**Background**
Car body shops load pressed rear floor panels from racks into welding fixtures. It takes two people, and the panel has to be turned up on edge on the way. We build handling equipment and sell it to car plants and their suppliers. They ask for a floor-standing, hand-guided pneumatic manipulator arm with which one operator does the whole move.

**Goals**
- 150 machines a year.
- Rated load 25 kg; the usual panel weighs 15 kg.
- Reach at least 2.8 m from the standing axis to the tool's turning axis.
- Vertical travel at least 1,350 mm.
- Panel turned by at least 90 degrees.
- At most 60 N of hand force to raise or lower the rated load.
- When parked, it stays put against 50 N sideways anywhere on the panel.
- 200 panels a day, 240 days a year, for ten years.
- Works cost under 18,000 euros.

**Constraints**
- Panel about 1,760 x 988 mm. Its two side flanges stand 988 mm apart outside, each with two 17.1 mm holes 277 mm apart.
- Existing floor points have four M16 anchors on a 500 mm square. The foot stays within 700 mm square.
- Roof lights hang at 4.4 m.
- Dry shop air at 7 bar; no electric supply. Oily dust, 5 to 40 °C.
- Mass budget 380 kg, panel included.
- Loss of air must neither drop nor release the panel, and the operator must not be able to release it in mid-air.
- EN 14238 and ISO 4414 apply.

We have lathes, machining centres, saws, presses, welding and paint, and regular suppliers of castings, forgings, extrusions, cut and folded sheet, bent tube, mouldings, rubber, gears, plating, bearings and pneumatics.

**Design reasoning**

**Loads that size the arm**

1. **Overturning.** I estimate 66 kg for links and lift cylinder, 17 for the elbow, 43 for the forearm and 87 for the tool. At full stretch with 25 kg aboard, 9.81 × (66×0.7 + 17×1.6 + 43×2.5 + 112×3.2) gives 5.3 kN m. It reverses in the column with every half turn.

2. **Lift.** A parallelogram carries everything beyond the elbow as if it hung at the link's end: 172 kg × 9.81 × 1.5 m = 2,530 N m. Links and cylinder add about 390, so 2,920 N m in all.

**Carrying an offset panel without a rope**

3. **Parallelogram on a column.** A rope balancer on a jib is lighter, but a rope takes no moment, and the panel has to be tilted. A single beam would tip the tool through the whole lift angle. Two 1,500 mm links, with pins 150 apart, keep the elbow axis vertical. From -17 to +46 degrees they give 1,518 mm of travel. With 150 mm to the elbow axis and a 1,550 mm forearm, reach is 3,200 mm with the links level.

4. **Column.** A 190 x 10 tube sees 5.3 kN m / 242 cm³ = 22 MPa. A 6 mm wall, with 155 cm³ and 34 MPa, would be strong enough, but its welds would tire too soon. Those at the column's ends are as thick as the wall. The weld round the slew housing's foot takes the same moment on only 158 mm, so it is 12 mm thick, which gives it 256 cm³. Four gussets run out in slender toes, because the reversing stress is hardest on the weld ends there.

5. **Upper link.** With the forearm square to the links, (43×0.8 + 112×1.55) × 9.81 = 2.0 kN m twists them. A round 90 x 4 tube could take it all at 46 MPa of shear. The lower link is two bars, so the cylinder's lug can hang between them. A narrow nose joins them to the elbow, which lets the forearm fold past.

**A balance that holds over the whole lift**

6. **Cylinder.** At 7 bar a 160 bore pushes 14.1 kN; on a 252 mm lever that is 3.5 kN m. A 125 bore would give 2.2 and fail. The rated load needs 5.8 bar.

7. **Trunnion.** It sits 252 below and 5 behind the upper pin. The cylinder's lever then shrinks nearly as fast as the load's, within 1.8%. At the tool that is 0.018 × 2,920 / 1.5 = 35 N. A bellows keeps dust off the rod.

**Turning joints that pass air**

8. **Slew.** Two 32016 taper roller bearings stand 103 mm apart between inner faces, so neither sees more than about 51 kN, against a static rating near 200. A standpipe rises through the spindle to a rotary union, so slewing is endless.

9. **Elbow.** Two 32011 bearings sit in a 6061 block. At 59 mm apart, 2.0 kN m gives at most 35 kN, against about 115. Four tubes pass through the hollow spindle. They can twist but not wind up, so buffers stop the elbow at 150 degrees either way.

10. **Forearm.** A straight arm with a drop post needs a welded corner at a highly stressed place. A 90 x 3 tube bent through 108 degrees has none, and hides the air tubes. With 130 kg at the wrist it sees about 75 MPa where it leaves its sleeve.

11. **Swivel.** Four air passages run between five O-rings, so the tool also turns endlessly.

12. **Parking.** Springs press each brake with 1,900 N; air releases it. At a friction of 0.4 on two faces, the 400 mm slew disc holds 2 × 0.4 × 1,900 × 0.185 = 281 N m. A panel corner can be 4.3 m out, which leaves 65 N. The elbow and swivel, on shorter levers, have 280 and 235 mm discs, which hold 72 and 142 N there. The lift is locked by a valve at its cylinder line.

**A grip that does not trust air**

13. **Pegs.** Suction fades with the supply. Clamping alone fails too: two jaws at 330 N on oily steel, with a friction of 0.15, hold 99 N against 245. So 16.5 mm pegs enter the flange holes and carry the weight, and the jaws only keep the panel on them. The pegs' cones find holes 6 mm aside. Piloted checks trap the jaws' air.

14. **Knowing that a panel is there.** A plunger valve on each jaw is pressed only by a flange that is home. Until both are pressed, the lift stays at its empty balance.

15. **Release.** While both buttons are held, the lift bleeds. The jaws open only when pressure falls 0.6 bar below the empty balance: 0.6 bar × 201 cm² × 0.252 m / 1.5 m = 203 N of tool weight, plus the panel, must rest on something, be it only the arm's lower buffer.

16. **Tilt.** An 80 bore cylinder turns the frame by 105 degrees on a 160 mm crank. Its shortest lever, 85 mm, gives about 240 N m pulling at 6.3 bar. A 25 kg panel centred between the pegs takes up to 56 of it; the frame's own weight takes part of the rest.

**Making 150 a year**

17. **Weldments, not castings.** Each panel type needs its own tool, so patterns would be spread over few pieces. The cost aim also settles this, and cylinders in catalogue bores.
- Plates: laser-cut, with holes drilled in jigs. S355 for the column and arm, S235 for handles and most clamp-frame sheet.
- Tubes: sawn, coped or bent.
- Bearing bosses: turned from thick tube, welded in, then bored, since welding pulls seats out of line.
- Spindles and loose pins: turned 42CrMo4.
- Elbow block and swivel housing: machined 6061.
- Brake discs: cut from thicker plate and faced on both sides.
- Peg pads and locators: turned PA6, kind to the panel.
- Bought: cylinders, bearings, seals, valves, boxes, linings, buffers and fittings.

**Air lines**
- The lift is fed by a 16 mm line from filter to cylinder.
- One 8 mm and three 6 mm tubes join head and tool, in a conduit under the upper link and then inside the forearm.
- The air for the tilt valve and the jaws goes down the mast to the frame.

**Order of assembly and service**
1. Anchor the column; bolt on the slew unit, built on the bench, then the head.
2. Fit the balancing box, stop rod and lift cylinder.
3. Pin on the lower link, then the upper.
4. Join elbow and forearm on the bench, hoist and pin them.
5. Bolt on the swivel, then hang fork, mast, clamp frame, tilt cylinder and handles.
6. Fit valve box and jaws; set pressures, plumb and stops; proof-load.

For service, the shut-off valve vents the inlet and the reservoir empties. A bleed valve then lets the arm down on its buffer.

**Check against the brief**
- Rated load 25 kg: met by the lift, 5.8 bar of 7. The arm locks below 6 bar, so a weak supply stops work.
- Reach: met over 1,458 mm of the travel, more than the 1,350 asked for. It is 3,200 mm with the links level, but only 2,742 mm at the very top.
- Travel: met, 1,518 mm.
- Panel turn: met, 105 degrees.
- Hand force: to be tested. Geometry takes 35 N; friction comes on top. That leaves 25 N, or 0.07 bar on the piston, for the friction and the relay valve's dead band, which have to be added up from their makers' figures first.
- Parking: missed, since nothing keeps oily dust off the discs. Clean linings hold 65 N at the farthest corner; oily dust on the open discs may lower that. 50 N takes a friction of 0.31, so the discs must be covered. It has to be worked out how the covers let the calipers run round, and how the slew disc's cover clears the stop rod, whose end comes down 7 mm beside the disc. Then the hold has to be tested. The tilt is held by trapped air, which yields: how far 50 N turns a panel on edge has to be worked out.
- Life: to be tested. The duty is 960,000 half turns. With 25 kg at full reach, I estimate that a column with a 6 mm wall would last only 320,000. The 10 mm wall gives 320,000 × (242 / 155)³ = 1.2 million, for 34 kg more. That is only 8% to spare in stress, on estimated masses. With the usual panel about 2.1 m out, I estimate 4.6 million. The column's sum must be redone with weighed masses, and the life of the bearings and of the welds in links and forearm worked out.
- Panel fit: met, 16.5 mm pegs in 17.1 mm holes, 277 mm apart, with the pads closing on 988 mm.
- Foot: size met, 600 mm square on the given anchors. Their hold isn't shown: across the diagonal, 5.3 kN m / 0.707 m puts 7.5 kN on one, reversing with the slew. The plate stands on nuts, so no preload shields the threads. Their life has to be worked out, and the buyer asked what anchors and floor bear.
- Roof: met, about 3.95 m at the conduit over the raised elbow.
- Air only: met; there are no electrics.
- Oily dust, 5 to 40 °C: to be tested.
- Volume: met; no made piece needs a mould or a pattern.
- Mass: missed, about 478 kg with the panel by estimate. The sections stay, for stiffness and weld life. Question to the buyer: may it be 500 kg? The other 22 kg are for disc covers, added valves and the estimate's error.
- Loss of air: to be tested.
- Release: missed, since an arm on its lower buffer can free a hanging panel. Release is judged by pressure; nothing on the tool feels the rest itself. A feeler valve beside the panel, pressed by the fixture that bears it, must go in series, since the panel itself rises only 17.1 - 16.5 = 0.6 mm on its pegs. Its place has to be worked out with the fixture, and a release tried on the buffer.
- EN 14238, ISO 4414: missed, since the one stop button is on the valve box, out of reach in the upper part of the lift. A second one, in series, must go beside the tilt lever. Its mount has to be worked out, and an air line down the mast and back. All else in the two standards is to be tested. The tilt lever centres itself when let go.
- Works cost: not costed, which must be done before release. Cut plate, stock tube and catalogue cylinders serve it.

The model below has no disc covers, feeler valve or second stop button yet. They, the open sums and tests, the costing and the buyer's answers on the mass and the anchors hold up its release.

design.py (build123d, millimetres) builds the pieces and their assembly, and ends with product, the parts list, where each made piece names the folder of its shop programs. Part 1 of 5:

FILE: design.py
"""Pneumatic column manipulator with a tilting clamp tool for a car floor panel."""

import functools
import math

from build123d import *


# ---------------------------------------------------------------- pose and ranges
SLEW, LIFT, ELBOW, SWIVEL, TILT = 235, 1, 97, 32, 25
LIFT_RANGE, ELBOW_RANGE, TILT_RANGE, JAW_STROKE = (-17, 46), 150, 105, 45

# ---------------------------------------------------------------- column and slew bearing
BASE, BASE_T, BASE_Z, ANCHOR_GRID = 600, 20, 20, 500
COLUMN_D, COLUMN_WALL, COLUMN_TOP, INLET_Z = 190, 10, 2000, 1880  # the wall bears the gussets' tips, and the welds at the column's two ends are as thick
PIPE_D, PIPE_WALL, PIPE_R, PIPE_OUT, PIPE_TOP, INLET_SIDE, BRIDGE_Z, BRIDGE_W, BRIDGE_T = 22, 3.5, 50, 125, 2258, 130, 1974, 50, 8
GUSSET_L, GUSSET_H, GUSSET_T = 170, 290, 8
GUSSET_TIP, GUSSET_RUN_OUT = 6, 50  # a slender toe eases the load into the column's wall, and the fillet weld, of leg 6, runs on round it
FLANGE_D, FLANGE_T, FLANGE_PCD, REGISTER_D, REGISTER_H = 300, 20, 250, 150, 28
SLEW_HOUSING_D, SLEW_WAIST_D, SLEW_HOUSING_H = 180, 158, 189  # the weld round the waist's foot, on the flange, is 12 thick
SLEW_BEARING, SLEW_SEAL = (80, 125, 29, 22), (100, 125, 12)  # 32016: bore, outside, width, cup
SLEW_DISC_D, SLEW_DISC_PCD, SLEW_STOP_PCD, DISC_T = 400, 163, 270, 5
SPINDLE_FLANGE_D, SPINDLE_FLANGE_T, SPIGOT_D, SPIGOT_H, SPINDLE_PCD = 140, 15, 60, 6, 118
SLEW_BORE, ELBOW_BORE, SHOULDER_R, HEAD_SCREWS, HUB_SCREWS = 40, 25, 1.2, 12, 8  # of the two spindles
SLEW_SEATS, SLEW_NUT_Z, SLEW_SPINDLE_L = (39, 200), 214, 232  # down from the spindle's flange
SLEW_THREAD, ELBOW_THREAD, SWIVEL_THREAD = (75, 2), (50, 1.5), (35, 1.5)  # for the locknuts
CUP_FIT, RING_FIT, BALL_FIT, SLIP_FIT = 0.06, 0.04, 0.02, 0.02  # on the diameter: tight for cups, roller and ball bearings, loose for rings that are set
G18, G38, GLAND = (9.73, 0.907), (16.66, 1.337), (25, 1.5)  # G1/8, G3/8 and M25 x 1.5: diameter, pitch
MAIN_D, MAIN_H, CHECK_H = 16, 18, 48  # the lift's air line, 16 x 12, and its heights above the valves' plate
BULKHEADS, SOCKET_PLAY = {6: (14, 1), MAIN_D: (24, 1.5)}, 0.2  # the thread of a bulkhead union for each size of tube
CONDUIT_D, THIN_CONDUIT_D, CONDUIT_WAY, CONDUIT_SEAT, BUNDLE = 21, 16, 18, 6, ((-4, 0), (1.2, 4.9), (1.2, -4.9), (5, 0))  # one 8 and three 6 mm tubes pack into 16, and the conduit's bore is 17

# ---------------------------------------------------------------- head
HEAD_Z, HEAD_BASE_T, HEAD_TOP, HEAD_BACK, HEAD_FRONT = 2226, 20, 2830, 130, 110
CHEEK_W, CHEEK_T, CHEEK_IN, BACK_T, FRONT_T, FRONT_H = 200, 10, 113, 6, 8, 144
UPPER_Z, LINK_GAP, TRUNNION_X, TRUNNION_DROP = 2775, 150, -5, 252  # the trunnion lies where the balance is alike at both ends of the lift
PIN_D, CLEVIS_PIN_D, PIN_PLAY, WASHER_D, SMALL_WASHER_D, WASHER_T = 25, 16, 0.04, 40, 30, 6
PIN_PLATE_W, PIN_PLATE_T, PIN_LOCK_DROP, JACK_X, JACK, JACK_T = 90, 12, 85, 50, 20, 15
KEEPER, KEEPER_T, KEEPER_GRID = 66, 6, 44
STOP_PIN, STOP_GUIDE, STOP_Y, STOP_BRACKET_T, STOP_EAR_T = (200, -8), (175, -275), 150, 10, 25  # from the upper pin
STOP_WEB_X, STOP_WEB_Z, STOP_WEB_T = (50, 130), 32, 8
STOP_GUIDE_D, STOP_FLATS, GUIDE_FLOAT, GUIDE_BUSH_D, BUFFER_D, BUFFER_T, ROD_END_W, SHOULDER_L = 50, 32, 0.3, 22, 45, 25, 21, 50
BUFFER_WASHER_T = 6
BALANCE_BOX, BALANCE_AT, BALANCE_GRID = (230, 400, 100, 25), (-85, 2580), (90, 320)
CONDUIT_PORT, SIGNAL_PORT, LIFT_PORT, FILTER_AT, FILTER_GRID, SUPPLY_Z = (-20, 2690), (-72, 2690), (-45, 2446), (10, 2415), 40, 2290

# ---------------------------------------------------------------- parallelogram
LINK, UPPER_D, UPPER_WALL, COPE_SHORT = 1500, 90, 4, 21
BOSS_D, BOSS_BELLY, BOSS_TAPER, BOSS_END_D = 100, 100, 15, 70  # a boss is wider than the tube where that meets it, so that the cope closes all round
PIVOT_BEARING, BEARING_SHOULDER_D = (25, 52, 18), 46  # 22205
SHORT_SPACER, SPACER_D = 5, 32
LUG_AT, LUG_T, LUG_IN, LUG_SPAN = (985, -213), 8, 16, (890, 1100)
BAR_W, BAR_H, BAR_WALL, EYE_T, EYE_R, EYE_L, EYE_IN = 30, 50, 3, 25, 42, 130, 83
TIE_X, TIE_W, TIE_H, SMALL_WALL, LINK_CLIP_X = 700, 40, 30, 3, (560, 1130)
YOKE_X, YOKE_CAP_T, NOSE_IN, NOSE_T, NOSE_H = 1250, 3, 38, 8, 60  # beyond the yoke the link is narrow, and the folded forearm passes it at any lift
LIFT_BORE, LIFT_OD, LIFT_ROD, LIFT_CAPS, LIFT_CAP_T, LIFT_NOSE = 160, 168, 40, (100, 560), 35, 630
TRUNNION_D, TRUNNION_EYE_D, TRUNNION_EYE_L, LIFT_INLET = 50, 70, 26, (-55, -48)
GUARD_W, GUARD_T, GUARD_H, GUARD_R, GUARD_GRID, BELLOWS_BACK = 180, 2, 28, 3, 120, 98

# ---------------------------------------------------------------- elbow, from its axis at the height of the lower pin
NOSE, FORK_IN, FORK_T, FORK_BACK_T, DOWEL_D = 150, 60, 10, 15, 12
BLOCK_BACK, BLOCK_FRONT, BLOCK_W, BLOCK_CHAMFER, BLOCK_Z = 60, 80, 140, 28, (-52, 93)
BLOCK_SCREW_Y, BLOCK_SCREW_Z, BLOCK_DOWEL_Z, CAP_T, CAP_GRID = 42, (-28, 22, 72), -3, 5, 88
ELBOW_BEARING, ELBOW_SEAL = (55, 90, 23, 17.5), (70, 90, 10)  # 32011
HUB_Z, HUB_D, HUB_T, ELBOW_SEATS, ELBOW_NUT_Z, ELBOW_SPINDLE_L = -77, 208, 14, (37, 142), 154, 167
ELBOW_DISC_D, ELBOW_STOP_PCD, DISC_SCREW_SIDES = 280, 180, (45, 135, 225, 315)
STOP_HEAD_D, STOP_LUG_T, BUFFER_SEAT_T, BUFFER_SEAT_Z = 24, 20, 25, -58
ELBOW_BUFFER, BUFFER_PLATE_T, BUFFER_TAB, BUFFER_SCREW_X = (38, 24, 28), 3, 35, 27

# ---------------------------------------------------------------- forearm
FORE, RISE, ROOT_Z, NECK_D, NECK_WALL, NECK_R = 1550, 18, -193, 90, 3, 375
STUB_D, STUB_WALL, STUB_BOTTOM, STUB_PORT = 80, 10, -226, (-180, 40)
CONE_S, CONE_D, CONE_BORE, CONE_RECESS = (14, 275), (74, 93), 60, (78, 110)  # along the slope, from the elbow axis
SLEEVE_END, SLEEVE_D, SLEEVE_BORE, SOCKET = 560, 110, 85, 40
WRIST_Z, NECK_FLANGE_D, NECK_FLANGE_T, WRIST_PCD = -468, 180, 12, 160  # tool flange: 6 x M10 on 160
NECK_PORT_D, NECK_PORT_Z, PORT_SIDE = 32, 160, 210

# ---------------------------------------------------------------- swivel, down from the tool flange
SWIVEL_FLANGE_D, SWIVEL_FLANGE_T, SWIVEL_D, SWIVEL_H, SWIVEL_FOOT_D, SWIVEL_FOOT_T = 190, 38, 132, 190, 150, 12
FLUTE_D, FLUTE_R, FLUTE_L, SWIVEL_DISC_D, SWIVEL_DISC_PCD = 26, 71, 136, 235, 122
TOP_BEARING, FOOT_BEARING, TOP_SEAT, SHIM_T = (40, 80, 18), (50, 90, 20), 20, 1  # 7208 and 7210
LAND_D, FIRST_SEAL, SEAL_STEP, SEAL_ROOT_D, SEAL_GROOVE_W = 50, 80, 20, 45, 4
PASSAGE_R, PASSAGE_SIDES, PASSAGE_PLUGS = (0, 15, 15, 15), (-35, 15, 70, 125), (12, 10, 10, 10)  # the tool rail runs on the axis
PASSAGE_FOOT, SHANK_BORE, OUTLET_Z, SPOT_D, SPOT_DEPTH = 228, 42, 210, 18, 1.2
SEAL_BORE, NUT_PORT_SIDE = 50.3, 30  # the O-rings turn at 12% of squeeze
SHAFT_TOP, MANIFOLD_D, MANIFOLD_Z, SHANK_D, SHAFT_END, SHANK_SCREW_Z = 9, 80, (199, 248), 60, 305, (264, 292)

# ---------------------------------------------------------------- brakes, from the middle of the pad
BRAKE_GAP, PUCK_D, PAD_T, PAD_GAP, PAD_INSET = 20, 30, 3, 0.5, 15  # cylinder, posts and anvil float in the body, so that both pads bite
PUCK_TOP, PUCK_THREAD, PUCK_STUD = 12, (10, 1.5), 14
CALIPER_W, CALIPER_T, CALIPER_IN, CALIPER_OUT, CALIPER_SCREW_Y, WRIST_CALIPER_OUT = 100, 20, 55, 42, 43, 83
POST_D, POST_PLAY, ANVIL_T, ANVIL_R = 16, 0.08, 8, 11.5
RETURN_WIRE, RETURN_D, RETURN_COILS, RETURN_FREE = 1.6, 20.5, 5, 40  # 23 N a spring
BRAKE_CYLINDER, BRAKE_GRID, BRAKE_PORT_Z = (77, 75), 56.5, 43  # the section and holes of ISO 21287, 63 bore
SIDE_T, SIDE_SCREW_R, FOOT_R, FOOT_L, FOOT_T, FOOT_SCREW_X, FOOT_SCREW_Y = 6, (60, 175), 102, 60, 20, 22, 25
SIDE_GUARD_AT = (-90, 42)

# ---------------------------------------------------------------- tool, heights above the floor
COLLAR_D, TOOL_PLATE_Z, TOOL_PLATE_T, TOOL_GLAND = 90, 1840, 10, (-108, 82)
CLEVIS_IN, CLEVIS_T, CLEVIS_W, MAST_PIN_Z, CLEVIS_LOW, MAST_PAD_T = 42.3, 10, 90, 1770, 1715, 12
MAST, MAST_WALL, MAST_Z, MAST_CLIP_Z, PLUMB_Z, PLUMB_T = 60, 3, (890, 1820), (1547, 1200), (1713, 1807), 25
BOOM_Z, BOOM_Y, BOOM_D, BOOM_WALL, BOOM_START, BOOM_END, BOOM_CLIP_X = 1665, 70, 40, 3, 10, 130, -430
CLAMP_T, CLAMP_H, CLAMP_GRID, SADDLE_X, HALF_T, HALF_W, HALF_H, HALF_SCREW = 10, 76, (76, 54), 80, 25, 76, 30, 29
CROSS_X, CROSS_D, CROSS_WALL, CROSS_L, HANDLE_Y, HANDLE_D, HANDLE_R, HANDLE_LOW, HANDLE_WALL, SLEEVE_OD = -595, 42.4, 5, 440, 300, 32, 70, 1348, 2, 42
BRACKET_Y, BRACKET_T, BRACKET_X, BRACKET_W, BRACKET_LOW = 115, 10, -462, 27, 1405
BUTTON_Z, BUTTON_SCREW_X, BUTTON_GRID, BUTTON_W, BUTTON_GLAND_X, BUTTON_PLATE_T, SELECTOR_Z, SELECTOR_GRID = 1515, -505, 66, 85, 25, 3, 1428, 20
POST_X, POST_W, POST_TOP, VALVE_BOX, VALVE_BOX_Z, VALVE_GRID, RAIL_T = -236, 25, 2075, (220, 297, 122, 56), 1942, (160, 230), 6
BOX_WALL, BOX_BOSS, BOX_PLATE_T, WINDOW_D = 4, 26, 3, 24
TILT_AT, CYLINDER_AT, CYLINDER_Y, HANGER_T, HANGER_H = (105, 808), (-108, 1556), -85, 15, 63
HANGER_HOLES = [(y, z) for y in (-33, 33) for z in (7, 47)]  # ISO 15552 AB7 hinge bracket, 80 bore
FOOT_LUG_T, HINGE_D, HINGE_L, BUSH_D, BUSH_L, BUSH_FLANGE_D, BUSH_FLANGE = 8, 50, 90, 32, 28, 40, 3

# ---------------------------------------------------------------- clamp frame, from the tilt axis
WEB_X, CHANNEL_T, CHANNEL_W, CHANNEL_H, CHANNEL_L, CHANNEL_R, MID_Z = -176, 3, 184, 71, 940, 4, 8
EAR_IN, EAR_T, CRANK, CRANK_D, CRANK_COLLAR_D, EYE_W = 48.5, 8, (-74, 142), 20, 28, 25
RIB_Y, RIB_T, BAR_POST_Y, BAR_POST_T, REST_Y, REST_ARM_T, REST_AT, REST_D, REST_T = 165, 5, 324, 8, 325, 8, (69, -169), 120, 25
CHECK_HOLES = ((-55, 68), (5, 68))
GUIDE_Y, GUIDE_L, GUIDE_W, GUIDE_H, GUIDE_GRID, GUIDE_PLATE = 379, 89, 148, 64, (45, 66), (476, 492)
JAW_RESERVE, JAW_PISTON, JAW_REAR = 5, 15, 10  # the stroke that is left with the pads on the panel
CARRIER_X, CARRIER_W, CARRIER_T, CARRIER_GRID = (-170, -68), 130, 20, (36, 104)
JAW_T, JAW_X, JAW_GRID, JAW_PADS, JAW_PAD_D, JAW_PAD_T = 8, -134, 52, ((-246, 184), (-199, -89)), 35, 18
PEG_D, PEG_LAND, PEG_CONE, PEG_TIP, PEG_THREAD, PANEL_HOLE = 16.5, 5, 22, 5, (8, 1.25), 17.1  # the cone finds a hole that is 6 aside
JAW_PAD_FIT = 0.2  # on the diameter: the nylon stays tight on its peg when it has swollen
PLUNGER_D, PLUNGER_PRESSED, PLUNGER_RESERVE, PLUNGER_COLLAR = 8, 4, 1, 3  # free, its tip stands 4 proud of the pads
PART_VALVE_AT, PART_VALVE_SCREWS, LOCATOR_Y, LOCATOR_D, LOCATOR_T = (-226, 143), (16, 32), 230, 30, 12
WALL_CLIP_X, WALL_CLIP_Y = -120, (385, 440)
SUPPORT, SUPPORT_R, SUPPORT_WALL, HANDLEBAR, HANDLEBAR_Z, GRIP_L, GRIP_D = (-46, 16), 48, 4, (76, -585), (-217, 481), 180, 38
BAR_HALF_W, BAR_HALF_H, BAR_HALF_SCREW, END_PLATE_T, VALVE_ARM_T = 64, 22, 23, 8, 5
TAB_Z, TAB_T, STATION, STATION_X, STATION_OFFSET, STATION_GRID = (288, -26), 6, (97, 104, 40), -12, 38, (60, 50)
HAND_VALVE_X, HAND_VALVE_Z, HAND_VALVE_GRID = 190, 2, 70

# ---------------------------------------------------------------- worked out from the above
PITCH = {3: 0.5, 4: 0.7, 5: 0.8, 6: 1, 8: 1.25, 10: 1.5, 12: 1.75, 16: 2}
CLEARANCE = {3: 3.4, 4: 4.5, 5: 5.5, 6: 6.6, 8: 9, 10: 11, 12: 13.5, 16: 17.5}
UP, DOWN, RIGHT, LEFT, BACK, FRONT = (0, 0, 1), (0, 0, -1), (1, 0, 0), (-1, 0, 0), (0, 1, 0), (0, -1, 0)


def sin(angle):
    return math.sin(math.radians(angle))


def cos(angle):
    return math.cos(math.radians(angle))


def turned_by(point, angle):
    return point[0] * cos(angle) - point[1] * sin(angle), point[0] * sin(angle) + point[1] * cos(angle)


def span(a, b):
    """Distance and direction from a to b."""
    return math.dist(a, b), math.degrees(math.atan2(b[1] - a[1], b[0] - a[0]))


BASE_TOP, HOUSING_Z = BASE_Z + BASE_T, COLUMN_TOP + 2 * FLANGE_T - REGISTER_H
SLEW_DISC_Z, CHEEK_Z, CHEEK_OUT = HOUSING_Z + SLEW_HOUSING_H, HEAD_Z + HEAD_BASE_T, CHEEK_IN + CHEEK_T
LOWER_Z, TRUNNION_Z = UPPER_Z - LINK_GAP, UPPER_Z - TRUNNION_DROP
BAR_Y, LUG_TOP = EYE_IN + EYE_T / 2, -math.sqrt((UPPER_D / 2) ** 2 - LUG_IN ** 2)
EAR_OUT, STOP_GAP = STOP_Y - ROD_END_W / 2, 2 * (STOP_Y - CHEEK_OUT)
BAR_OUT, NUT_PORT_Z = BAR_Y + BAR_W / 2, HUB_Z + ELBOW_NUT_Z + 5.5
LUG_FOOT_Z = BUFFER_SEAT_Z + BUFFER_SEAT_T / 2
ANVIL_DROP = BRAKE_GAP + DISC_T + PAD_GAP + PAD_T
LIFT_L, LIFT_ANGLE = span((TRUNNION_X, -TRUNNION_DROP), turned_by(LUG_AT, LIFT))
STOP_L, STOP_ANGLE = span(STOP_GUIDE, turned_by(STOP_PIN, LIFT))
STOP_ENDS = [math.dist(STOP_GUIDE, turned_by(STOP_PIN, end)) for end in LIFT_RANGE]
CRANK_AT = tuple(a + b for a, b in zip(TILT_AT, turned_by(CRANK, TILT)))
TILT_L, TILT_ANGLE = span(CYLINDER_AT, CRANK_AT)
PIPE_RUN, PIPE_RISE = PIPE_OUT - PIPE_R, PIPE_TOP - INLET_Z - PIPE_R
NECK_START, NECK_TANGENT = SLEEVE_END - SOCKET, NECK_R * math.tan(math.radians((90 + RISE) / 2))
NECK_RUN = FORE / cos(RISE) - NECK_TANGENT - NECK_START
NECK_DROP = ROOT_Z + FORE * sin(RISE) / cos(RISE) - NECK_TANGENT - WRIST_Z - NECK_FLANGE_T
FLANGE_Z = LOWER_Z + LINK * sin(LIFT) + WRIST_Z
SEAL_Z = [FIRST_SEAL + k * SEAL_STEP for k in range(5)]
PORT_Z = [z + SEAL_STEP / 2 for z in SEAL_Z[:4]]
COLLAR_Z = TOOL_PLATE_Z + TOOL_PLATE_T
COLLAR_H = round(FLANGE_Z - MANIFOLD_Z[1] - COLLAR_Z)
WRIST_PAD_R = SWIVEL_DISC_D / 2 - PAD_INSET
WRIST_CALIPER_Z = COLLAR_Z + COLLAR_H + MANIFOLD_Z[1] - SWIVEL_H - DISC_T - BRAKE_GAP
FLOOR_X, LIP_X, INSIDE_Z = WEB_X + CHANNEL_T, WEB_X + CHANNEL_H, (MID_Z - CHANNEL_W / 2 + CHANNEL_T, MID_Z + CHANNEL_W / 2 - CHANNEL_T)
JAW_Y = GUIDE_PLATE[1] + CARRIER_T
END_PLATE_X = HANDLEBAR[0] - BAR_HALF_H - END_PLATE_T
POST_FOOT_Z, BOX_BACK_X = BOOM_Z + HALF_H, POST_X - POST_W / 2 - RAIL_T
VALVE_ARM_Y = BAR_HALF_W / 2 + 6


# ================================================================ places and features
def at(x=0, y=0, z=0, way=UP):
    """A place whose z axis points that way."""
    return Plane((x, y, z), x_dir={RIGHT: BACK, LEFT: FRONT}.get(way, RIGHT), z_dir=way).location


def both(x, y, z):
    """Two places that face outward, at -y and +y."""
    return [at(x, -y, z, FRONT), at(x, y, z, BACK)]


def sides(inner, t, x=0, z=0):
    """Places for two like plates that stand along x, at -inner and +inner."""
    return [at(x, -inner, z, FRONT), at(x, inner + t, z, FRONT)]


def ring(d, count, z=0, start=0, way=UP):
    return [Rot(0, 0, start + k * 360 / count) * at(d / 2, 0, z, way) for k in range(count)]


def grid(size, z=0, way=UP, centre=(0, 0)):
    return [at(centre[0] + i * size[0] / 2, centre[1] + j * size[1] / 2, z, way) for i in (-1, 1) for j in (-1, 1)]


def radial(r, z, angle):
    return Rot(0, 0, angle) * at(r, 0, z, RIGHT)


def on(frames, *places):
    """Each of the places on each of the frames."""
    return [frame * place for frame in (frames if isinstance(frames, list) else [frames]) for place in places]


def lifted(places, height):
    return on(places, Pos(0, 0, height))


def outline(*corners):
    """A face inside a belt that runs anticlockwise round corners (x, y) and circles (x, y, r); a negative r is a hollow."""
    corners, runs, edges = [(*c, 0)[:3] for c in corners], [], []
    for a, b in zip(corners, corners[1:] + corners[:1]):
        length, heading = span(a[:2], b[:2])
        heading -= math.degrees(math.asin((b[2] - a[2]) / length))
        runs.append(([Vector(c[0] + c[2] * sin(heading), c[1] - c[2] * cos(heading)) for c in (a, b)], Vector(cos(heading), sin(heading))))
    for (line, heading), (following, _) in zip(runs, runs[1:] + runs[:1]):
        edges.append(Edge.make_line(*line))
        if (line[1] - following[0]).length > 1e-6:
            edges.append(Edge.make_tangent_arc(line[1], heading, following[0]))
    return Face(Wire(edges))


def revolved(profile):
    """The solid of a profile of (r, z); a third number chamfers that corner, or rounds a square one if it is negative."""
    corners = []
    for before, corner, after in zip(profile[-1:] + profile[:-1], profile, profile[1:] + profile[:1]):
        here, size = Vector(corner[0], 0, corner[1]), (*corner, 0)[2]
        corners.append([here + (Vector(p[0], 0, p[1]) - here).normalized() * abs(size) if size else here for p in (before, after)] + [here, size])
    edges = []
    for (start, end, here, size), following in zip(corners, corners[1:] + corners[:1]):
        if size:
            edges.append(Edge.make_line(start, end) if size > 0 else Edge.make_tangent_arc(start, here - start, end))
        if (end - following[0]).length > 1e-6:
            edges.append(Edge.make_line(end, following[0]))
    return Solid.revolve(Face(Wire(edges)), 360, Axis.Z)


def block(x, y, z, mode=Mode.ADD):
    """A box between pairs of x, y and z; one number is a size about the origin."""
    x, y, z = (sorted(s) if isinstance(s, tuple) else (-s / 2, s / 2) for s in (x, y, z))
    add(Solid.make_box(x[1] - x[0], y[1] - y[0], z[1] - z[0], Plane((x[0], y[0], z[0]))), mode=mode)


def rod(d, start, end, place=Location(), mode=Mode.ADD):
    add(Solid.make_cylinder(d / 2, end - start, Plane(place * Pos(0, 0, start))), mode=mode)


def hexagon(flats, start, end, place=Location(), mode=Mode.ADD):
    face = Face(Wire.make_polygon([(*turned_by((flats / 2 / cos(30), 0), 60 * k), start) for k in range(6)]))
    add(place * Solid.extrude(face, (0, 0, end - start)), mode=mode)


FEATURES = []  # the holes and threads of the piece last built


def cut(places, profile, **feature):
    tool = revolved(profile)
    add([place * tool for place in places], mode=Mode.SUBTRACT)
    FEATURES.extend({"place": place, **feature} for place in places)


def drill(places, d, depth, blind=False, kind="drill"):
    cut(places, [(0, 0), (d / 2, 0), (d / 2, -depth), (0, -depth - 0.3 * d * blind)], kind=kind, d=d, depth=depth, blind=blind)


def ream(places, d, depth):
    drill(places, d, depth, kind="ream")


def mill(place, d, depth):
    """A round with a flat floor."""
    cut([place], [(0, 0), (d / 2, 0), (d / 2, -depth), (0, -depth)], kind="bore", d=d, depth=depth, blind=True)


def sink(places, screw, depth):
    """Countersunk for an ISO 10642 head."""
    d, head = CLEARANCE[screw], 2.24 * screw
    cut(places, [(0, 0), (head / 2, 0), (d / 2, (d - head) / 2), (d / 2, -depth), (0, -depth)], kind="drill", d=d, depth=depth, blind=False, sink=head)


def tap(places, size, depth, blind=False, drilled=None):
    """A tapped hole; the drill goes three pitches further in a blind one, or to drilled."""
    d, pitch = size if isinstance(size, tuple) else (size, PITCH[size])
    core = round(d - pitch, 1) if d < 14 else round(2 * (d - pitch)) / 2
    drilled = drilled or depth + 3 * pitch * blind
    floor = [(core / 2, -depth), (core / 2, -drilled)] if drilled > depth else []
    cut(places, [(0, 0), (d / 2, 0), (d / 2, -depth), *floor, (0, -drilled - 0.3 * core * blind)], kind="tap", d=d, pitch=pitch, core=core, depth=depth, drilled=drilled, blind=blind)


def stud(size, length, place=Location()):
    """A male thread that points down from the place."""
    d, pitch = size if isinstance(size, tuple) else (size, PITCH[size])
    add(place * revolved([(0, 0), (d / 2, 0), (d / 2, -length, 0.6), (0, -length)]))
    FEATURES.append({"place": place, "kind": "stud", "d": d, "pitch": pitch, "depth": length})


def socket(tube, place, depth=10):
    """The collet's bore in a push-in port; it takes that one size of tube."""
    rod(tube + SOCKET_PLAY, -depth, 0, place, Mode.SUBTRACT)


def box_tube(w, h, wall, length):
    """A length of hollow section along z."""
    with BuildPart() as tube:
        with BuildSketch():
            RectangleRounded(w, h, wall + 1)
            RectangleRounded(w - 2 * wall, h - 2 * wall, 1, mode=Mode.SUBTRACT)
        extrude(amount=length)
    return tube.part


def sleeve(d, bore, length, edge=0):
    ends = [(d / 2, 0), (d / 2, length), (bore / 2, length), (bore / 2, 0)]
    return revolved([(*p, edge) for p in ends] if edge else ends)


def bent_tube(d, bore, run, radius, angle, tail):
    """Starts along +x, bends toward -z."""
    with BuildPart() as tube:
        with BuildLine(Plane.XZ) as path:
            Line((0, 0), (run, 0))
            bend = JernArc((run, 0), (1, 0), radius, -angle)
            end = (run + radius * sin(angle), radius * (cos(angle) - 1))
            Line(end, (end[0] + tail * cos(angle), end[1] - tail * sin(angle)))
        with BuildSketch(Plane.YZ):
            Circle(d / 2)
            Circle(bore / 2, mode=Mode.SUBTRACT)
        sweep(path=path.line)
    return tube.part


def channel(length, width, height, t, radius):
    """Sheet bent up along both long edges; it lies along x on z = 0."""
    with BuildPart() as sheet:
        with BuildSketch(Plane.YZ):
            with Locations((0, height)):
                RectangleRounded(width, 2 * height, radius + t)
                RectangleRounded(width - 2 * t, 2 * (height - t), radius, mode=Mode.SUBTRACT)
                Rectangle(width, height, align=(Align.CENTER, Align.MIN), mode=Mode.SUBTRACT)
        extrude(amount=length / 2, both=True)
    return sheet.part


# ================================================================ column
def make_base_plate():
    with BuildPart() as part:
        with BuildSketch():
            RectangleRounded(BASE, BASE, 30)
            with GridLocations(ANCHOR_GRID, ANCHOR_GRID, 2, 2):  # M16 anchors on a 500 square
                Circle(10, mode=Mode.SUBTRACT)
            Circle(85, mode=Mode.SUBTRACT)  # drain
        extrude(amount=BASE_T)
    return part.part


def make_column():
    with BuildPart() as part:
        add(sleeve(COLUMN_D, COLUMN_D - 2 * COLUMN_WALL, COLUMN_TOP - BASE_TOP))
        drill([radial(COLUMN_D / 2, INLET_Z - BASE_TOP, INLET_SIDE)], PIPE_D, COLUMN_WALL + 1)  # for the standpipe
    return part.part


def make_standpipe():
    """It brings the air through the column's wall and up the spindle in one length, so that no joint lies inside."""
    with BuildPart() as part:
        add(bent_tube(PIPE_D, PIPE_D - 2 * PIPE_WALL, PIPE_RUN, PIPE_R, 90, PIPE_RISE))
        tap([at(way=LEFT), at(PIPE_OUT, 0, INLET_Z - PIPE_TOP, DOWN)], G38, 15, drilled=20)
    return part.part


def make_pipe_bridge():
    with BuildPart() as part:
        with BuildSketch():
            Circle(COLUMN_D / 2 - COLUMN_WALL - 0.2)
            Rectangle(COLUMN_D, BRIDGE_W, mode=Mode.INTERSECT)
            Circle(PIPE_D / 2 + 0.2, mode=Mode.SUBTRACT)
        extrude(amount=BRIDGE_T)
    return part.part


def make_gusset():
    top = GUSSET_H + GUSSET_RUN_OUT
    with BuildPart() as part:
        extrude(outline((0, 20), (20, 0), (GUSSET_L, 0), (GUSSET_L, 18), (18, GUSSET_H), (GUSSET_TIP, top), (0, top)), GUSSET_T)
    return part.part


def make_column_flange():
    with BuildPart() as part:
        with BuildSketch():
            Circle(FLANGE_D / 2)
            Circle(REGISTER_D / 2 + 0.2, mode=Mode.SUBTRACT)
        extrude(amount=FLANGE_T)
        drill(ring(FLANGE_PCD, 8, FLANGE_T, 22.5), CLEARANCE[16], FLANGE_T)
    return part.part


def make_slew_housing():
    seat, width = SLEW_BEARING[1] - CUP_FIT, SLEW_BEARING[2]
    top, low, high = SLEW_HOUSING_H, HEAD_Z - SLEW_SEATS[1] + width - HOUSING_Z, HEAD_Z - SLEW_SEATS[0] - width - HOUSING_Z
    with BuildPart() as part:
        add(revolved([(seat / 2, 0, 1), (REGISTER_D / 2, 0, 1), (REGISTER_D / 2, REGISTER_H), (SLEW_WAIST_D / 2, REGISTER_H), (SLEW_WAIST_D / 2, top - 45), (SLEW_HOUSING_D / 2, top - 30), (SLEW_HOUSING_D / 2, top, 1),
                      (seat / 2, top, 1), (seat / 2, high), (57, high), (57, low), (seat / 2, low)]))
        tap(ring(SLEW_DISC_PCD, 6, top), 6, 16, blind=True)
    return part.part


def brake_disc(d, bore):
    with BuildPart() as part:
        with BuildSketch():
            Circle(d / 2)
            Circle(bore / 2, mode=Mode.SUBTRACT)
        extrude(amount=DISC_T)
    return part.part


def make_slew_disc():
    with BuildPart() as part:
        add(brake_disc(SLEW_DISC_D, SPINDLE_FLANGE_D + 2))
        sink(ring(SLEW_DISC_PCD, 6, DISC_T), 6, DISC_T)
        tap(ring(SLEW_STOP_PCD, 12, DISC_T), 8, DISC_T)  # for stops, none fitted
    return part.part


def spindle_profile(bearing, seal, seats, nut_z, length, thread, bore):
    """Flange on z = 0 and below it the seal land, a tight seat, a sliding seat and the locknut's thread."""
    tight, sliding, r = (bearing[0] + RING_FIT) / 2, (bearing[0] - SLIP_FIT) / 2, SPINDLE_FLANGE_D / 2
    step = -seats[0] - bearing[2] - 2
    return [(bore / 2, SPIGOT_H), (SPIGOT_D / 2, SPIGOT_H, 1), (SPIGOT_D / 2, 0), (r, 0, 0.5), (r, -SPINDLE_FLANGE_T, 0.5), (seal[0] / 2, -SPINDLE_FLANGE_T), (seal[0] / 2, -seats[0], 1),
            (tight, -seats[0], -SHOULDER_R), (tight, step), (sliding, step - 1), (sliding, 7 - nut_z, 1), (thread / 2 - 1.5, 7 - nut_z), (thread / 2 - 1.5, 2 - nut_z), (thread / 2, 2 - nut_z), (thread / 2, -length, 1.5), (bore / 2, -length)]


def make_slew_spindle():
    with BuildPart() as part:
        add(revolved(spindle_profile(SLEW_BEARING, SLEW_SEAL, SLEW_SEATS, SLEW_NUT_Z, SLEW_SPINDLE_L, SLEW_THREAD[0], SLEW_BORE)))
        tap(ring(SPINDLE_PCD, HEAD_SCREWS), 12, SPINDLE_FLANGE_T)
    return part.part


def make_slew_spacer():
    with BuildPart() as part:
        add(sleeve(SLEW_SEAL[0], SLEW_BEARING[0] + 0.1, SLEW_NUT_Z - SLEW_SEATS[1], 1))
    return part.part


# ================================================================ head
def caliper_screws(x, z):
    return [at(x, side * CALIPER_SCREW_Y, z, RIGHT if x > 0 else LEFT) for side in (-1, 1)]


def make_head_base():
    with BuildPart() as part:
        with BuildSketch():
            with Locations(((HEAD_FRONT - HEAD_BACK) / 2, 0)):
                RectangleRounded(HEAD_FRONT + HEAD_BACK, 2 * CHEEK_OUT + 20, 12)
            Circle(SPIGOT_D / 2 + 0.15, mode=Mode.SUBTRACT)
        extrude(amount=HEAD_BASE_T)
        drill(ring(SPINDLE_PCD, HEAD_SCREWS, HEAD_BASE_T), CLEARANCE[12], HEAD_BASE_T)
        tap(caliper_screws(-HEAD_BACK, CALIPER_T / 2), 8, 16, blind=True)
    return part.part


def head_cheek(filter_side):
    trunnion, guide = (TRUNNION_X, TRUNNION_Z - CHEEK_Z), (STOP_GUIDE[0], UPPER_Z + STOP_GUIDE[1] - CHEEK_Z)
    with BuildPart() as part:
        with BuildSketch() as sketch:
            Rectangle(CHEEK_W, HEAD_TOP - CHEEK_Z, align=(Align.CENTER, Align.MIN))
            fillet(sketch.vertices().group_by(Axis.Y)[-1], 12)
            if not filter_side:
                add(outline((CHEEK_W / 2, guide[1] - 70), (*guide, 32), (CHEEK_W / 2, guide[1] + 70)))  # ear for the stop guide
            with Locations((0, LOWER_Z - CHEEK_Z)):
                SlotOverall(PIN_D + 8, PIN_D + 0.6, mode=Mode.SUBTRACT)  # lets the lower pin shift for plumbing
            with Locations((0, SUPPLY_Z - CHEEK_Z)):
                SlotOverall(120, 20, mode=Mode.SUBTRACT)
        extrude(amount=CHEEK_T)
        ream([at(0, UPPER_Z - CHEEK_Z, CHEEK_T), at(*trunnion, CHEEK_T)], PIN_D, CHEEK_T)
        tap([at(0, UPPER_Z - PIN_LOCK_DROP - CHEEK_Z, CHEEK_T)], 10, CHEEK_T)
        tap(grid((KEEPER_GRID, KEEPER_GRID), CHEEK_T, centre=trunnion), 8, CHEEK_T)
        if filter_side:
            drill([at(FILTER_AT[0] + x * FILTER_GRID / 2, FILTER_AT[1] - CHEEK_Z, CHEEK_T) for x in (-1, 1)], CLEARANCE[6], CHEEK_T)
        else:
            ream([at(*guide, CHEEK_T)], PIN_D, CHEEK_T)
    return part.part


def make_head_cheek():
    return head_cheek(False)


def make_filter_cheek():
    return head_cheek(True)


BOX_HOLES = [(y, BALANCE_AT[1] + j * BALANCE_GRID[1] / 2) for y in (0, -BALANCE_GRID[0]) for j in (-1, 1)]


def make_head_back():
    with BuildPart() as part:
        with BuildSketch():
            Rectangle(2 * CHEEK_IN, HEAD_TOP - 20 - CHEEK_Z, align=(Align.CENTER, Align.MIN))
            with Locations(*[(y, z - CHEEK_Z) for y, z in (CONDUIT_PORT, SIGNAL_PORT, LIFT_PORT)]):
                Circle(22, mode=Mode.SUBTRACT)
            with Locations((55, 330)):
                SlotOverall(300, 60, rotation=90, mode=Mode.SUBTRACT)
            with Locations((LIFT_PORT[0], 322)):
                SlotOverall(160, 70, rotation=90, mode=Mode.SUBTRACT)
            with Locations((0, 80)):
                SlotOverall(150, 70, mode=Mode.SUBTRACT)  # a hand reaches the rotary union through here
        extrude(amount=BACK_T)
        tap([at(y, z - CHEEK_Z, BACK_T) for y, z in BOX_HOLES], 6, BACK_T)
    return part.part


def make_head_front():
    w = CHEEK_IN
    with BuildPart() as part:
        extrude(outline((-w, 0), (w, 0), (w, FRONT_H), (w - 22, FRONT_H), (0, 105, -65), (22 - w, FRONT_H), (-w, FRONT_H)), FRONT_T)
    return part.part


def make_pin_plate():
    with BuildPart() as part:
        with BuildSketch():
            with Locations((0, -LINK_GAP / 2)):
                RectangleRounded(PIN_PLATE_W, LINK_GAP + 70, 22)
            with Locations((0, -PIN_LOCK_DROP)):
                SlotOverall(17, CLEARANCE[10], mode=Mode.SUBTRACT)
        extrude(amount=PIN_PLATE_T)
        ream([at(0, y, PIN_PLATE_T) for y in (0, -LINK_GAP)], PIN_D, PIN_PLATE_T)
    return part.part


def make_jack_block():
    with BuildPart() as part:
        block(JACK + 10, (-JACK / 2 + 2, JACK / 2), (0, JACK_T))
        tap([at(z=JACK_T)], 8, JACK_T)
    return part.part


def make_keeper():
    with BuildPart() as part:
        with BuildSketch():
            RectangleRounded(KEEPER, KEEPER, 9)
        extrude(amount=KEEPER_T)
        sink([at(z=KEEPER_T)], 8, KEEPER_T)  # the trunnion pin is screwed to it, and can't turn in the cheeks
        drill(grid((KEEPER_GRID, KEEPER_GRID), KEEPER_T), CLEARANCE[8], KEEPER_T)
    return part.part


def pin(d, length):
    with BuildPart() as part:
        add(revolved([(0, 0), ((d - PIN_PLAY) / 2, 0, 1), ((d - PIN_PLAY) / 2, length, 1), (0, length)]))
        tap([at(way=DOWN), at(z=length)], 8, 22, blind=True)
    return part.part


def make_head_pin():
    return pin(PIN_D, 2 * (CHEEK_OUT + PIN_PLATE_T))


def make_trunnion_pin():
    return pin(PIN_D, 2 * CHEEK_OUT)


def make_elbow_pin():
    return pin(PIN_D, 2 * (FORK_IN + FORK_T))


def make_lug_pin():
    return pin(PIN_D, 2 * (LUG_IN + LUG_T) + 2 * SHORT_SPACER)


def make_mast_pin():
    return pin(PIN_D, 2 * (CLEVIS_IN + CLEVIS_T))


def make_tilt_pin():
    return pin(PIN_D, 2 * (EAR_IN + EAR_T))


def make_cylinder_pin():
    return pin(CLEVIS_PIN_D, 90)


def end_washer(d):
    with BuildPart() as part:
        add(revolved([(0, 0), (d / 2, 0, 0.5), (d / 2, WASHER_T, 1), (0, WASHER_T)]))
        sink([at(z=WASHER_T)], 8, WASHER_T)
    return part.part


def make_pin_washer():
    return end_washer(WASHER_D)


def make_small_washer():
    return end_washer(SMALL_WASHER_D)


def make_short_spacer():
    with BuildPart() as part:  # faced to suit the welded fork when it is fitted
        add(sleeve(SPACER_D, PIN_D + 0.2, SHORT_SPACER, 0.3))
    return part.part


def make_stop_bracket():
    x, back, half = STOP_GUIDE[0], STOP_WEB_X[0] - 6, STOP_WEB_Z + STOP_WEB_T + 8
    with BuildPart() as part:
        with BuildSketch():
            add(outline((back, -half), (STOP_WEB_X[1], -half), (x, 0, 38), (STOP_WEB_X[1], half), (back, half)))
            with Locations((x, 0)):
                Circle(STOP_GUIDE_D / 2 - 2, mode=Mode.SUBTRACT)
        extrude(amount=STOP_BRACKET_T)
        mill(at(x, 0, STOP_BRACKET_T), STOP_GUIDE_D + 0.1, STOP_BRACKET_T)
    return part.part


def make_stop_web():
    with BuildPart() as part:
        block(STOP_WEB_X, (0, STOP_GAP), (0, STOP_WEB_T))
    return part.part


def make_stop_guide():
    """It turns in the cheek's ear and in the bracket, with the rod midway between them."""
    r, low, high = PIN_D / 2 - PIN_PLAY, -CHEEK_T - 2 * GUIDE_FLOAT, STOP_GAP + STOP_BRACKET_T + 1
    with BuildPart() as part:
        add(revolved([(0, low), (r, low, 0.5), (r, 0), (STOP_GUIDE_D / 2, 0, 0.5), (STOP_GUIDE_D / 2, high, 1), (0, high)]))
        for side in (-1, 1):
            block(STOP_GUIDE_D, (side * STOP_FLATS / 2, side * STOP_GUIDE_D), (0, STOP_GAP), Mode.SUBTRACT)
        tap([at(z=low, way=DOWN)], 8, 13, blind=True)
        ream([at(0, STOP_FLATS / 2, STOP_GAP / 2 - GUIDE_FLOAT, BACK)], GUIDE_BUSH_D, STOP_FLATS)
    return part.part


def make_guide_bush():
    with BuildPart() as part:  # the rod's thread slides on nylon
        add(sleeve(GUIDE_BUSH_D + 0.08, 16.6, STOP_FLATS - 1, 0.8))
    return part.part


# ================================================================ links
def make_upper_tube():
    with BuildPart() as part:
        add(at(COPE_SHORT, way=RIGHT) * sleeve(UPPER_D, UPPER_D - 2 * UPPER_WALL, LINK - 2 * COPE_SHORT))
        for x in (0, LINK):
            mill(at(x, -UPPER_D, 0, FRONT), BOSS_D, 2 * UPPER_D)
        tap([at(x, 0, -UPPER_D / 2, DOWN) for x in LINK_CLIP_X], 3, UPPER_WALL + 0.5)
    return part.part


def link_boss(half, *outside):
    """outside: its profile from the middle to one end."""
    seat, inner, width = (PIVOT_BEARING[1] - RING_FIT) / 2, BEARING_SHOULDER_D / 2, PIVOT_BEARING[2]
    upper = [*outside, (seat, half, 0.5), (seat, half - width), (inner, half - width)]
    with BuildPart() as part:
        add(revolved([(r, -z, *edge) for r, z, *edge in upper[::-1]] + upper))
    return part.part


def make_head_boss():
    half = CHEEK_IN - SHORT_SPACER
    return link_boss(half, (BOSS_D / 2, BOSS_BELLY / 2), (BOSS_END_D / 2, BOSS_BELLY / 2 + BOSS_TAPER), (BOSS_END_D / 2, half, 1))


def make_elbow_boss():
    half = FORK_IN - SHORT_SPACER
    return link_boss(half, (BOSS_D / 2, half, half - BOSS_BELLY / 2))


def make_nose_boss():
    half = FORK_IN - SHORT_SPACER
    return link_boss(half, (BOSS_END_D / 2, half, 1))


def make_cylinder_lug():
    with BuildPart() as part:
        extrude(outline((LUG_SPAN[1], LUG_TOP), (LUG_SPAN[0], LUG_TOP), (LUG_SPAN[0], LUG_TOP - 20), (LUG_AT[0] - 105, -150, -60), (*LUG_AT, 34), (LUG_SPAN[1], LUG_TOP - 40)), LUG_T)
        ream([at(*LUG_AT, LUG_T)], PIN_D, LUG_T)
    return part.part


def make_stop_ear():
    z, r, socket = STOP_PIN[1], UPPER_D / 2, SHOULDER_L - ROD_END_W + 1.5
    with BuildPart() as part:
        with BuildSketch():  # it wraps half the tube, so that the thin wall isn't dented
            add(outline((4, -r - 8), (30, -r - 8), (EAR_OUT, z - 19), (EAR_OUT, z + 19), (30, r + 8), (4, r + 8)))
            Circle(r, mode=Mode.SUBTRACT)
        extrude(amount=STOP_EAR_T)
        drill([at(EAR_OUT, z, STOP_EAR_T / 2, RIGHT)], 16, socket, blind=True, kind="ream")  # the screw's shoulder takes the load
        tap([at(EAR_OUT - socket, z, STOP_EAR_T / 2, RIGHT)], 12, 20, blind=True)
    return part.part


def make_lower_bar():
    with BuildPart() as part:
        add(box_tube(BAR_W, BAR_H, BAR_WALL, YOKE_X - BAR_H / 2 - EYE_L))
    return part.part


def make_link_yoke():
    length = 2 * (BAR_OUT + YOKE_CAP_T)
    with BuildPart() as part:
        add(box_tube(BAR_H, BAR_H, BAR_WALL, length))
        drill([at(0, BAR_H / 2, length / 2, BACK)], 5, BAR_WALL)  # vent
    return part.part


def make_yoke_cap():
    with BuildPart() as part:
        with BuildSketch():
            RectangleRounded(BAR_H - BAR_WALL, BAR_H - BAR_WALL, BAR_WALL)
        extrude(amount=YOKE_CAP_T)
    return part.part


def make_link_nose():
    back = YOKE_X + BAR_H / 2 - LINK
    with BuildPart() as part:
        with BuildSketch():
            add(outline((back, -BAR_H / 2), (-BOSS_END_D / 2, -NOSE_H / 2), (0, -NOSE_H / 2), (0, NOSE_H / 2), (-BOSS_END_D / 2, NOSE_H / 2), (back, BAR_H / 2)))
            Circle(BOSS_END_D / 2, mode=Mode.SUBTRACT)
        extrude(amount=NOSE_T)
    return part.part


def make_link_eye():
    with BuildPart() as part:
        with BuildSketch():
            add(outline((0, 0, EYE_R), (EYE_L - 35, -EYE_R + 5), (EYE_L, -BAR_H / 2), (EYE_L, BAR_H / 2), (EYE_L - 35, EYE_R - 5)))
            Circle(BEARING_SHOULDER_D / 2, mode=Mode.SUBTRACT)
        extrude(amount=EYE_T)
        mill(at(z=EYE_T), PIVOT_BEARING[1] - RING_FIT, PIVOT_BEARING[2])
    return part.part


def make_link_tie():
    with BuildPart() as part:
        add(box_tube(TIE_W, TIE_H, SMALL_WALL, 2 * BAR_Y - BAR_W))
        drill([at(0, TIE_H / 2, BAR_Y - BAR_W / 2, BACK)], 5, SMALL_WALL)  # vent
    return part.part


GUARD_L = LIFT_CAPS[1] - LIFT_CAPS[0]
GUARD_HOLES = (GUARD_L - LIFT_CAP_T, GUARD_GRID)


def make_cylinder_guard():
    with BuildPart() as part:
        add(channel(GUARD_L, GUARD_W, GUARD_H, GUARD_T, GUARD_R))
        drill(grid(GUARD_HOLES, GUARD_T), CLEARANCE[6], GUARD_T)
    return part.part

# ================================================================ elbow
BLOCK_SCREWS = [(y * BLOCK_SCREW_Y, z) for y in (-1, 1) for z in BLOCK_SCREW_Z]
BLOCK_DOWELS = [(y * BLOCK_SCREW_Y, BLOCK_DOWEL_Z) for y in (-1, 1)]


def make_elbow_cheek():
    with BuildPart() as part:
        extrude(outline((-BLOCK_BACK, BLOCK_Z[0]), (-BLOCK_BACK, 112), (-118, LINK_GAP + 34), (-NOSE, LINK_GAP, 38), (-NOSE, 0, 38)), FORK_T)
        ream([at(-NOSE, z, FORK_T) for z in (0, LINK_GAP)], PIN_D, FORK_T)
    return part.part


def make_elbow_back():
    with BuildPart() as part:
        block(2 * FORK_IN, (LUG_FOOT_Z + 1, 112), (0, FORK_BACK_T))
        drill([at(y, z, FORK_BACK_T) for y, z in BLOCK_SCREWS], CLEARANCE[12], FORK_BACK_T)
        ream([at(y, z, FORK_BACK_T) for y, z in BLOCK_DOWELS], DOWEL_D, FORK_BACK_T)
    return part.part


def make_stop_lug():
    back = -BLOCK_BACK - FORK_BACK_T
    with BuildPart() as part:
        extrude(outline((back - 52, LUG_FOOT_Z), (back, LUG_FOOT_Z), (back, LUG_FOOT_Z + 60), (back - 13, LUG_FOOT_Z + 60), (back - 32, LUG_FOOT_Z + 20), (back - 52, LUG_FOOT_Z + 10)), STOP_LUG_T)
    return part.part


# The backs of the two buffers: each lies square to the stop's path, and is met in its middle.
BUFFER_BACKS = [Rot(0, 0, side * ELBOW_RANGE) * at(ELBOW_STOP_PCD / 2, side * (STOP_HEAD_D / 2 + ELBOW_BUFFER[2]), 0, way) for side, way in ((-1, BACK), (1, FRONT))]


def make_buffer_seat():
    tip, heel = ((BUFFER_BACKS[1] * Pos(x)).position for x in (4 - ELBOW_BUFFER[0] / 2, BUFFER_TAB + 2))
    with BuildPart() as part:
        extrude(Pos(0, 0, -BUFFER_SEAT_T / 2) * outline((tip.X, -tip.Y), (tip.X, tip.Y), (heel.X, heel.Y), (heel.X - 9, heel.Y - 15), (heel.X - 9, 15 - heel.Y), (heel.X, -heel.Y)), BUFFER_SEAT_T)
        tap(on(BUFFER_BACKS, Pos(BUFFER_SCREW_X)), 6, 11, blind=True)
    return part.part


def block_plan():
    w, c = BLOCK_W / 2, BLOCK_CHAMFER
    return outline((-BLOCK_BACK, -w), (BLOCK_FRONT - c, -w), (BLOCK_FRONT, c - w), (BLOCK_FRONT, w - c), (BLOCK_FRONT - c, w), (-BLOCK_BACK, w))


ELBOW_CUPS = (HUB_Z + ELBOW_SEATS[0] + ELBOW_BEARING[2], HUB_Z + ELBOW_SEATS[1] - ELBOW_BEARING[2])
ELBOW_SHOULDER_D, ELBOW_SEAT_D = 81, ELBOW_BEARING[1] - CUP_FIT


def make_elbow_block():
    (low, high), seat = BLOCK_Z, ELBOW_SEAT_D / 2
    with BuildPart() as part:
        extrude(Pos(0, 0, low) * block_plan(), high - low)
        add(revolved([(0, low), (seat + 1, low), (seat, low + 1), (seat, ELBOW_CUPS[0]), (ELBOW_SHOULDER_D / 2, ELBOW_CUPS[0]), (ELBOW_SHOULDER_D / 2, ELBOW_CUPS[1]),
                      (seat, ELBOW_CUPS[1]), (seat, high - 1), (seat + 1, high), (0, high)]), mode=Mode.SUBTRACT)
        tap([at(-BLOCK_BACK, y, z, LEFT) for y, z in BLOCK_SCREWS], 12, 23, blind=True)
        drill([at(-BLOCK_BACK, y, z, LEFT) for y, z in BLOCK_DOWELS], DOWEL_D, 18, blind=True, kind="ream")
        tap(on(Rot(0, 0, -90), *caliper_screws(BLOCK_W / 2, low + CALIPER_T / 2)), 8, 16, blind=True)
        tap(grid((CAP_GRID, CAP_GRID), high), 5, 10, blind=True)
        tap([at(BLOCK_FRONT, 0, NUT_PORT_Z, RIGHT)], 8, 11, drilled=BLOCK_FRONT - seat + 1)  # a key reaches the locknut's grub screw through here
    return part.part


def make_elbow_cap():
    with BuildPart() as part:
        extrude(block_plan(), CAP_T)
        drill(grid((CAP_GRID, CAP_GRID), CAP_T), CLEARANCE[5], CAP_T)
        tap([at(z=CAP_T)], GLAND, CAP_T)
    return part.part


def make_elbow_spindle():
    with BuildPart() as part:
        add(revolved(spindle_profile(ELBOW_BEARING, ELBOW_SEAL, ELBOW_SEATS, ELBOW_NUT_Z, ELBOW_SPINDLE_L, ELBOW_THREAD[0], ELBOW_BORE)))
        drill(ring(SPINDLE_PCD, HUB_SCREWS), CLEARANCE[12], SPINDLE_FLANGE_T)
    return part.part


def make_elbow_spacer():
    with BuildPart() as part:
        add(sleeve(ELBOW_SEAL[0], ELBOW_BEARING[0] + 0.1, ELBOW_NUT_Z - ELBOW_SEATS[1], 1))
    return part.part


def elbow_disc_holes(z):
    """Twelve for stops, then four that hold the disc."""
    return ring(ELBOW_STOP_PCD, 12, z) + [Rot(0, 0, side) * at(ELBOW_STOP_PCD / 2, 0, z) for side in DISC_SCREW_SIDES]


def make_elbow_disc():
    with BuildPart() as part:
        add(brake_disc(ELBOW_DISC_D, SPINDLE_FLANGE_D + 0.6))
        drill(elbow_disc_holes(DISC_T)[:12], CLEARANCE[16], DISC_T)
        sink(elbow_disc_holes(DISC_T)[12:], 6, DISC_T)
    return part.part


# ================================================================ forearm
def make_hub():
    with BuildPart() as part:
        with BuildSketch():
            Circle(HUB_D / 2)
            Circle(SPIGOT_D / 2 + 0.15, mode=Mode.SUBTRACT)
        extrude(amount=HUB_T)
        tap(ring(SPINDLE_PCD, HUB_SCREWS, HUB_T), 12, HUB_T)
        tap(elbow_disc_holes(HUB_T)[:12], 16, HUB_T)
        tap(elbow_disc_holes(HUB_T)[12:], 6, HUB_T)
    return part.part


def make_stub():
    with BuildPart() as part:
        add(sleeve(STUB_D, STUB_D - 2 * STUB_WALL, HUB_Z - HUB_T - STUB_BOTTOM))
        mill(at(STUB_D / 2, 0, STUB_PORT[0] - STUB_BOTTOM, RIGHT), STUB_PORT[1], STUB_D / 2)  # way for the tubes
    return part.part


def make_root_cone():
    (start, end), (small, large), (recess, depth) = CONE_S, CONE_D, CONE_RECESS
    with BuildPart() as part:
        add(revolved([(CONE_BORE / 2, start), (small / 2, start), (large / 2, end - 30), (large / 2, end), (SLEEVE_BORE / 2 - 0.2, end), (SLEEVE_BORE / 2 - 0.2, end + 8, 1),
                      (recess / 2, end + 8), (recess / 2, end + 8 - depth), (CONE_BORE / 2, end - 8 - depth)]))
        mill(Rot(0, RISE - 90, 0) * at(z=STUB_D), STUB_D, 2 * STUB_D)
    return part.part


def make_root_sleeve():
    seat = NECK_D / 2 + 0.2
    with BuildPart() as part:
        add(revolved([(SLEEVE_BORE / 2, CONE_S[1], 0.5), (CONE_D[1] / 2, CONE_S[1]), (SLEEVE_D / 2, NECK_START - 25), (SLEEVE_D / 2, NECK_START + 10), (seat + 3, SLEEVE_END),
                      (seat, SLEEVE_END, 0.5), (seat, NECK_START), (SLEEVE_BORE / 2, NECK_START)]))
    return part.part


def make_gooseneck():
    foot = Rot(0, RISE, 0) * Pos(FORE - NECK_START * cos(RISE), 0, WRIST_Z - ROOT_Z - NECK_START * sin(RISE))
    with BuildPart() as part:
        add(bent_tube(NECK_D, NECK_D - 2 * NECK_WALL, NECK_RUN, NECK_R, 90 + RISE, NECK_DROP))
        drill([foot * radial(NECK_D / 2, NECK_PORT_Z, PORT_SIDE)], NECK_PORT_D, 10)
    return part.part


def make_neck_flange():
    with BuildPart() as part:
        with BuildSketch():
            Circle(NECK_FLANGE_D / 2)
            Circle(10, mode=Mode.SUBTRACT)  # drain
        extrude(amount=NECK_FLANGE_T)
        tap(ring(WRIST_PCD, 6, NECK_FLANGE_T), 10, NECK_FLANGE_T)
    return part.part


# ================================================================ swivel
INLETS = [radial(SWIVEL_D / 2 - SPOT_DEPTH, -z, PORT_SIDE) for z in PORT_Z]
OUTLETS = [radial(MANIFOLD_D / 2 - SPOT_DEPTH, -OUTLET_Z, side) for side in PASSAGE_SIDES]
PASSAGES = [at(*turned_by((r, 0), side), -PASSAGE_FOOT, DOWN) for r, side in zip(PASSAGE_R, PASSAGE_SIDES)]
NUT_PORT, TEST_PORT = radial(SWIVEL_FLANGE_D / 2, 4.5 - TOP_SEAT, NUT_PORT_SIDE), radial(MANIFOLD_D / 2, -OUTLET_Z, -90)


def spot_faces(ports):
    """Flat seats for the sealing rings of G threads, to ISO 1179."""
    for port in lifted(ports, SPOT_DEPTH):
        mill(port, SPOT_D, SPOT_DEPTH)


def make_swivel_housing():
    bore, top, foot = SEAL_BORE / 2, -TOP_SEAT - TOP_BEARING[2], FOOT_BEARING[2] - SWIVEL_H
    upper, lower = ((bearing[1] - BALL_FIT) / 2 for bearing in (TOP_BEARING, FOOT_BEARING))
    reliefs = [(bore + r, s - z) for z in PORT_Z[::-1] for r, s in ((0, -7.5), (0.7, -5), (0.7, 5), (0, 7.5))]  # let the seals pass the ports
    with BuildPart() as part:
        add(revolved([(upper, 0, 1), (SWIVEL_FLANGE_D / 2, 0, 1), (SWIVEL_FLANGE_D / 2, -SWIVEL_FLANGE_T, 2), (SWIVEL_D / 2, -SWIVEL_FLANGE_T), (SWIVEL_D / 2, SWIVEL_FOOT_T - SWIVEL_H),
                      (SWIVEL_FOOT_D / 2, SWIVEL_FOOT_T - SWIVEL_H), (SWIVEL_FOOT_D / 2, -SWIVEL_H, 1), (lower, -SWIVEL_H, 1), (lower, foot), (39, foot), (39, foot + 2),
                      (bore, foot + 2, 1.5), *reliefs, (bore, top - 3, 1.5), (34, top - 3), (34, top), (upper, top)]))
        with BuildSketch(Plane.XY.offset(-SWIVEL_H)):
            with PolarLocations(FLUTE_R + 10, 6):
                SlotCenterToCenter(20, FLUTE_D)
        extrude(amount=FLUTE_L, mode=Mode.SUBTRACT)  # the flutes end short of the flange
        drill(ring(WRIST_PCD, 6), CLEARANCE[10], SWIVEL_FLANGE_T)
        tap(ring(SWIVEL_DISC_PCD, 6, -SWIVEL_H, 30, DOWN), 6, 14, blind=True)
        spot_faces(INLETS)
        tap(INLETS, G18, 11, drilled=SWIVEL_D / 2 - 23)
        tap([NUT_PORT], 8, 12, drilled=SWIVEL_FLANGE_D / 2 - upper + 1)  # a key reaches the locknut's grub screw through here
    return part.part


def make_swivel_disc():
    with BuildPart() as part:
        add(brake_disc(SWIVEL_DISC_D, MANIFOLD_D + 4))
        sink(ring(SWIVEL_DISC_PCD, 6, DISC_T, 30), 6, DISC_T)
    return part.part
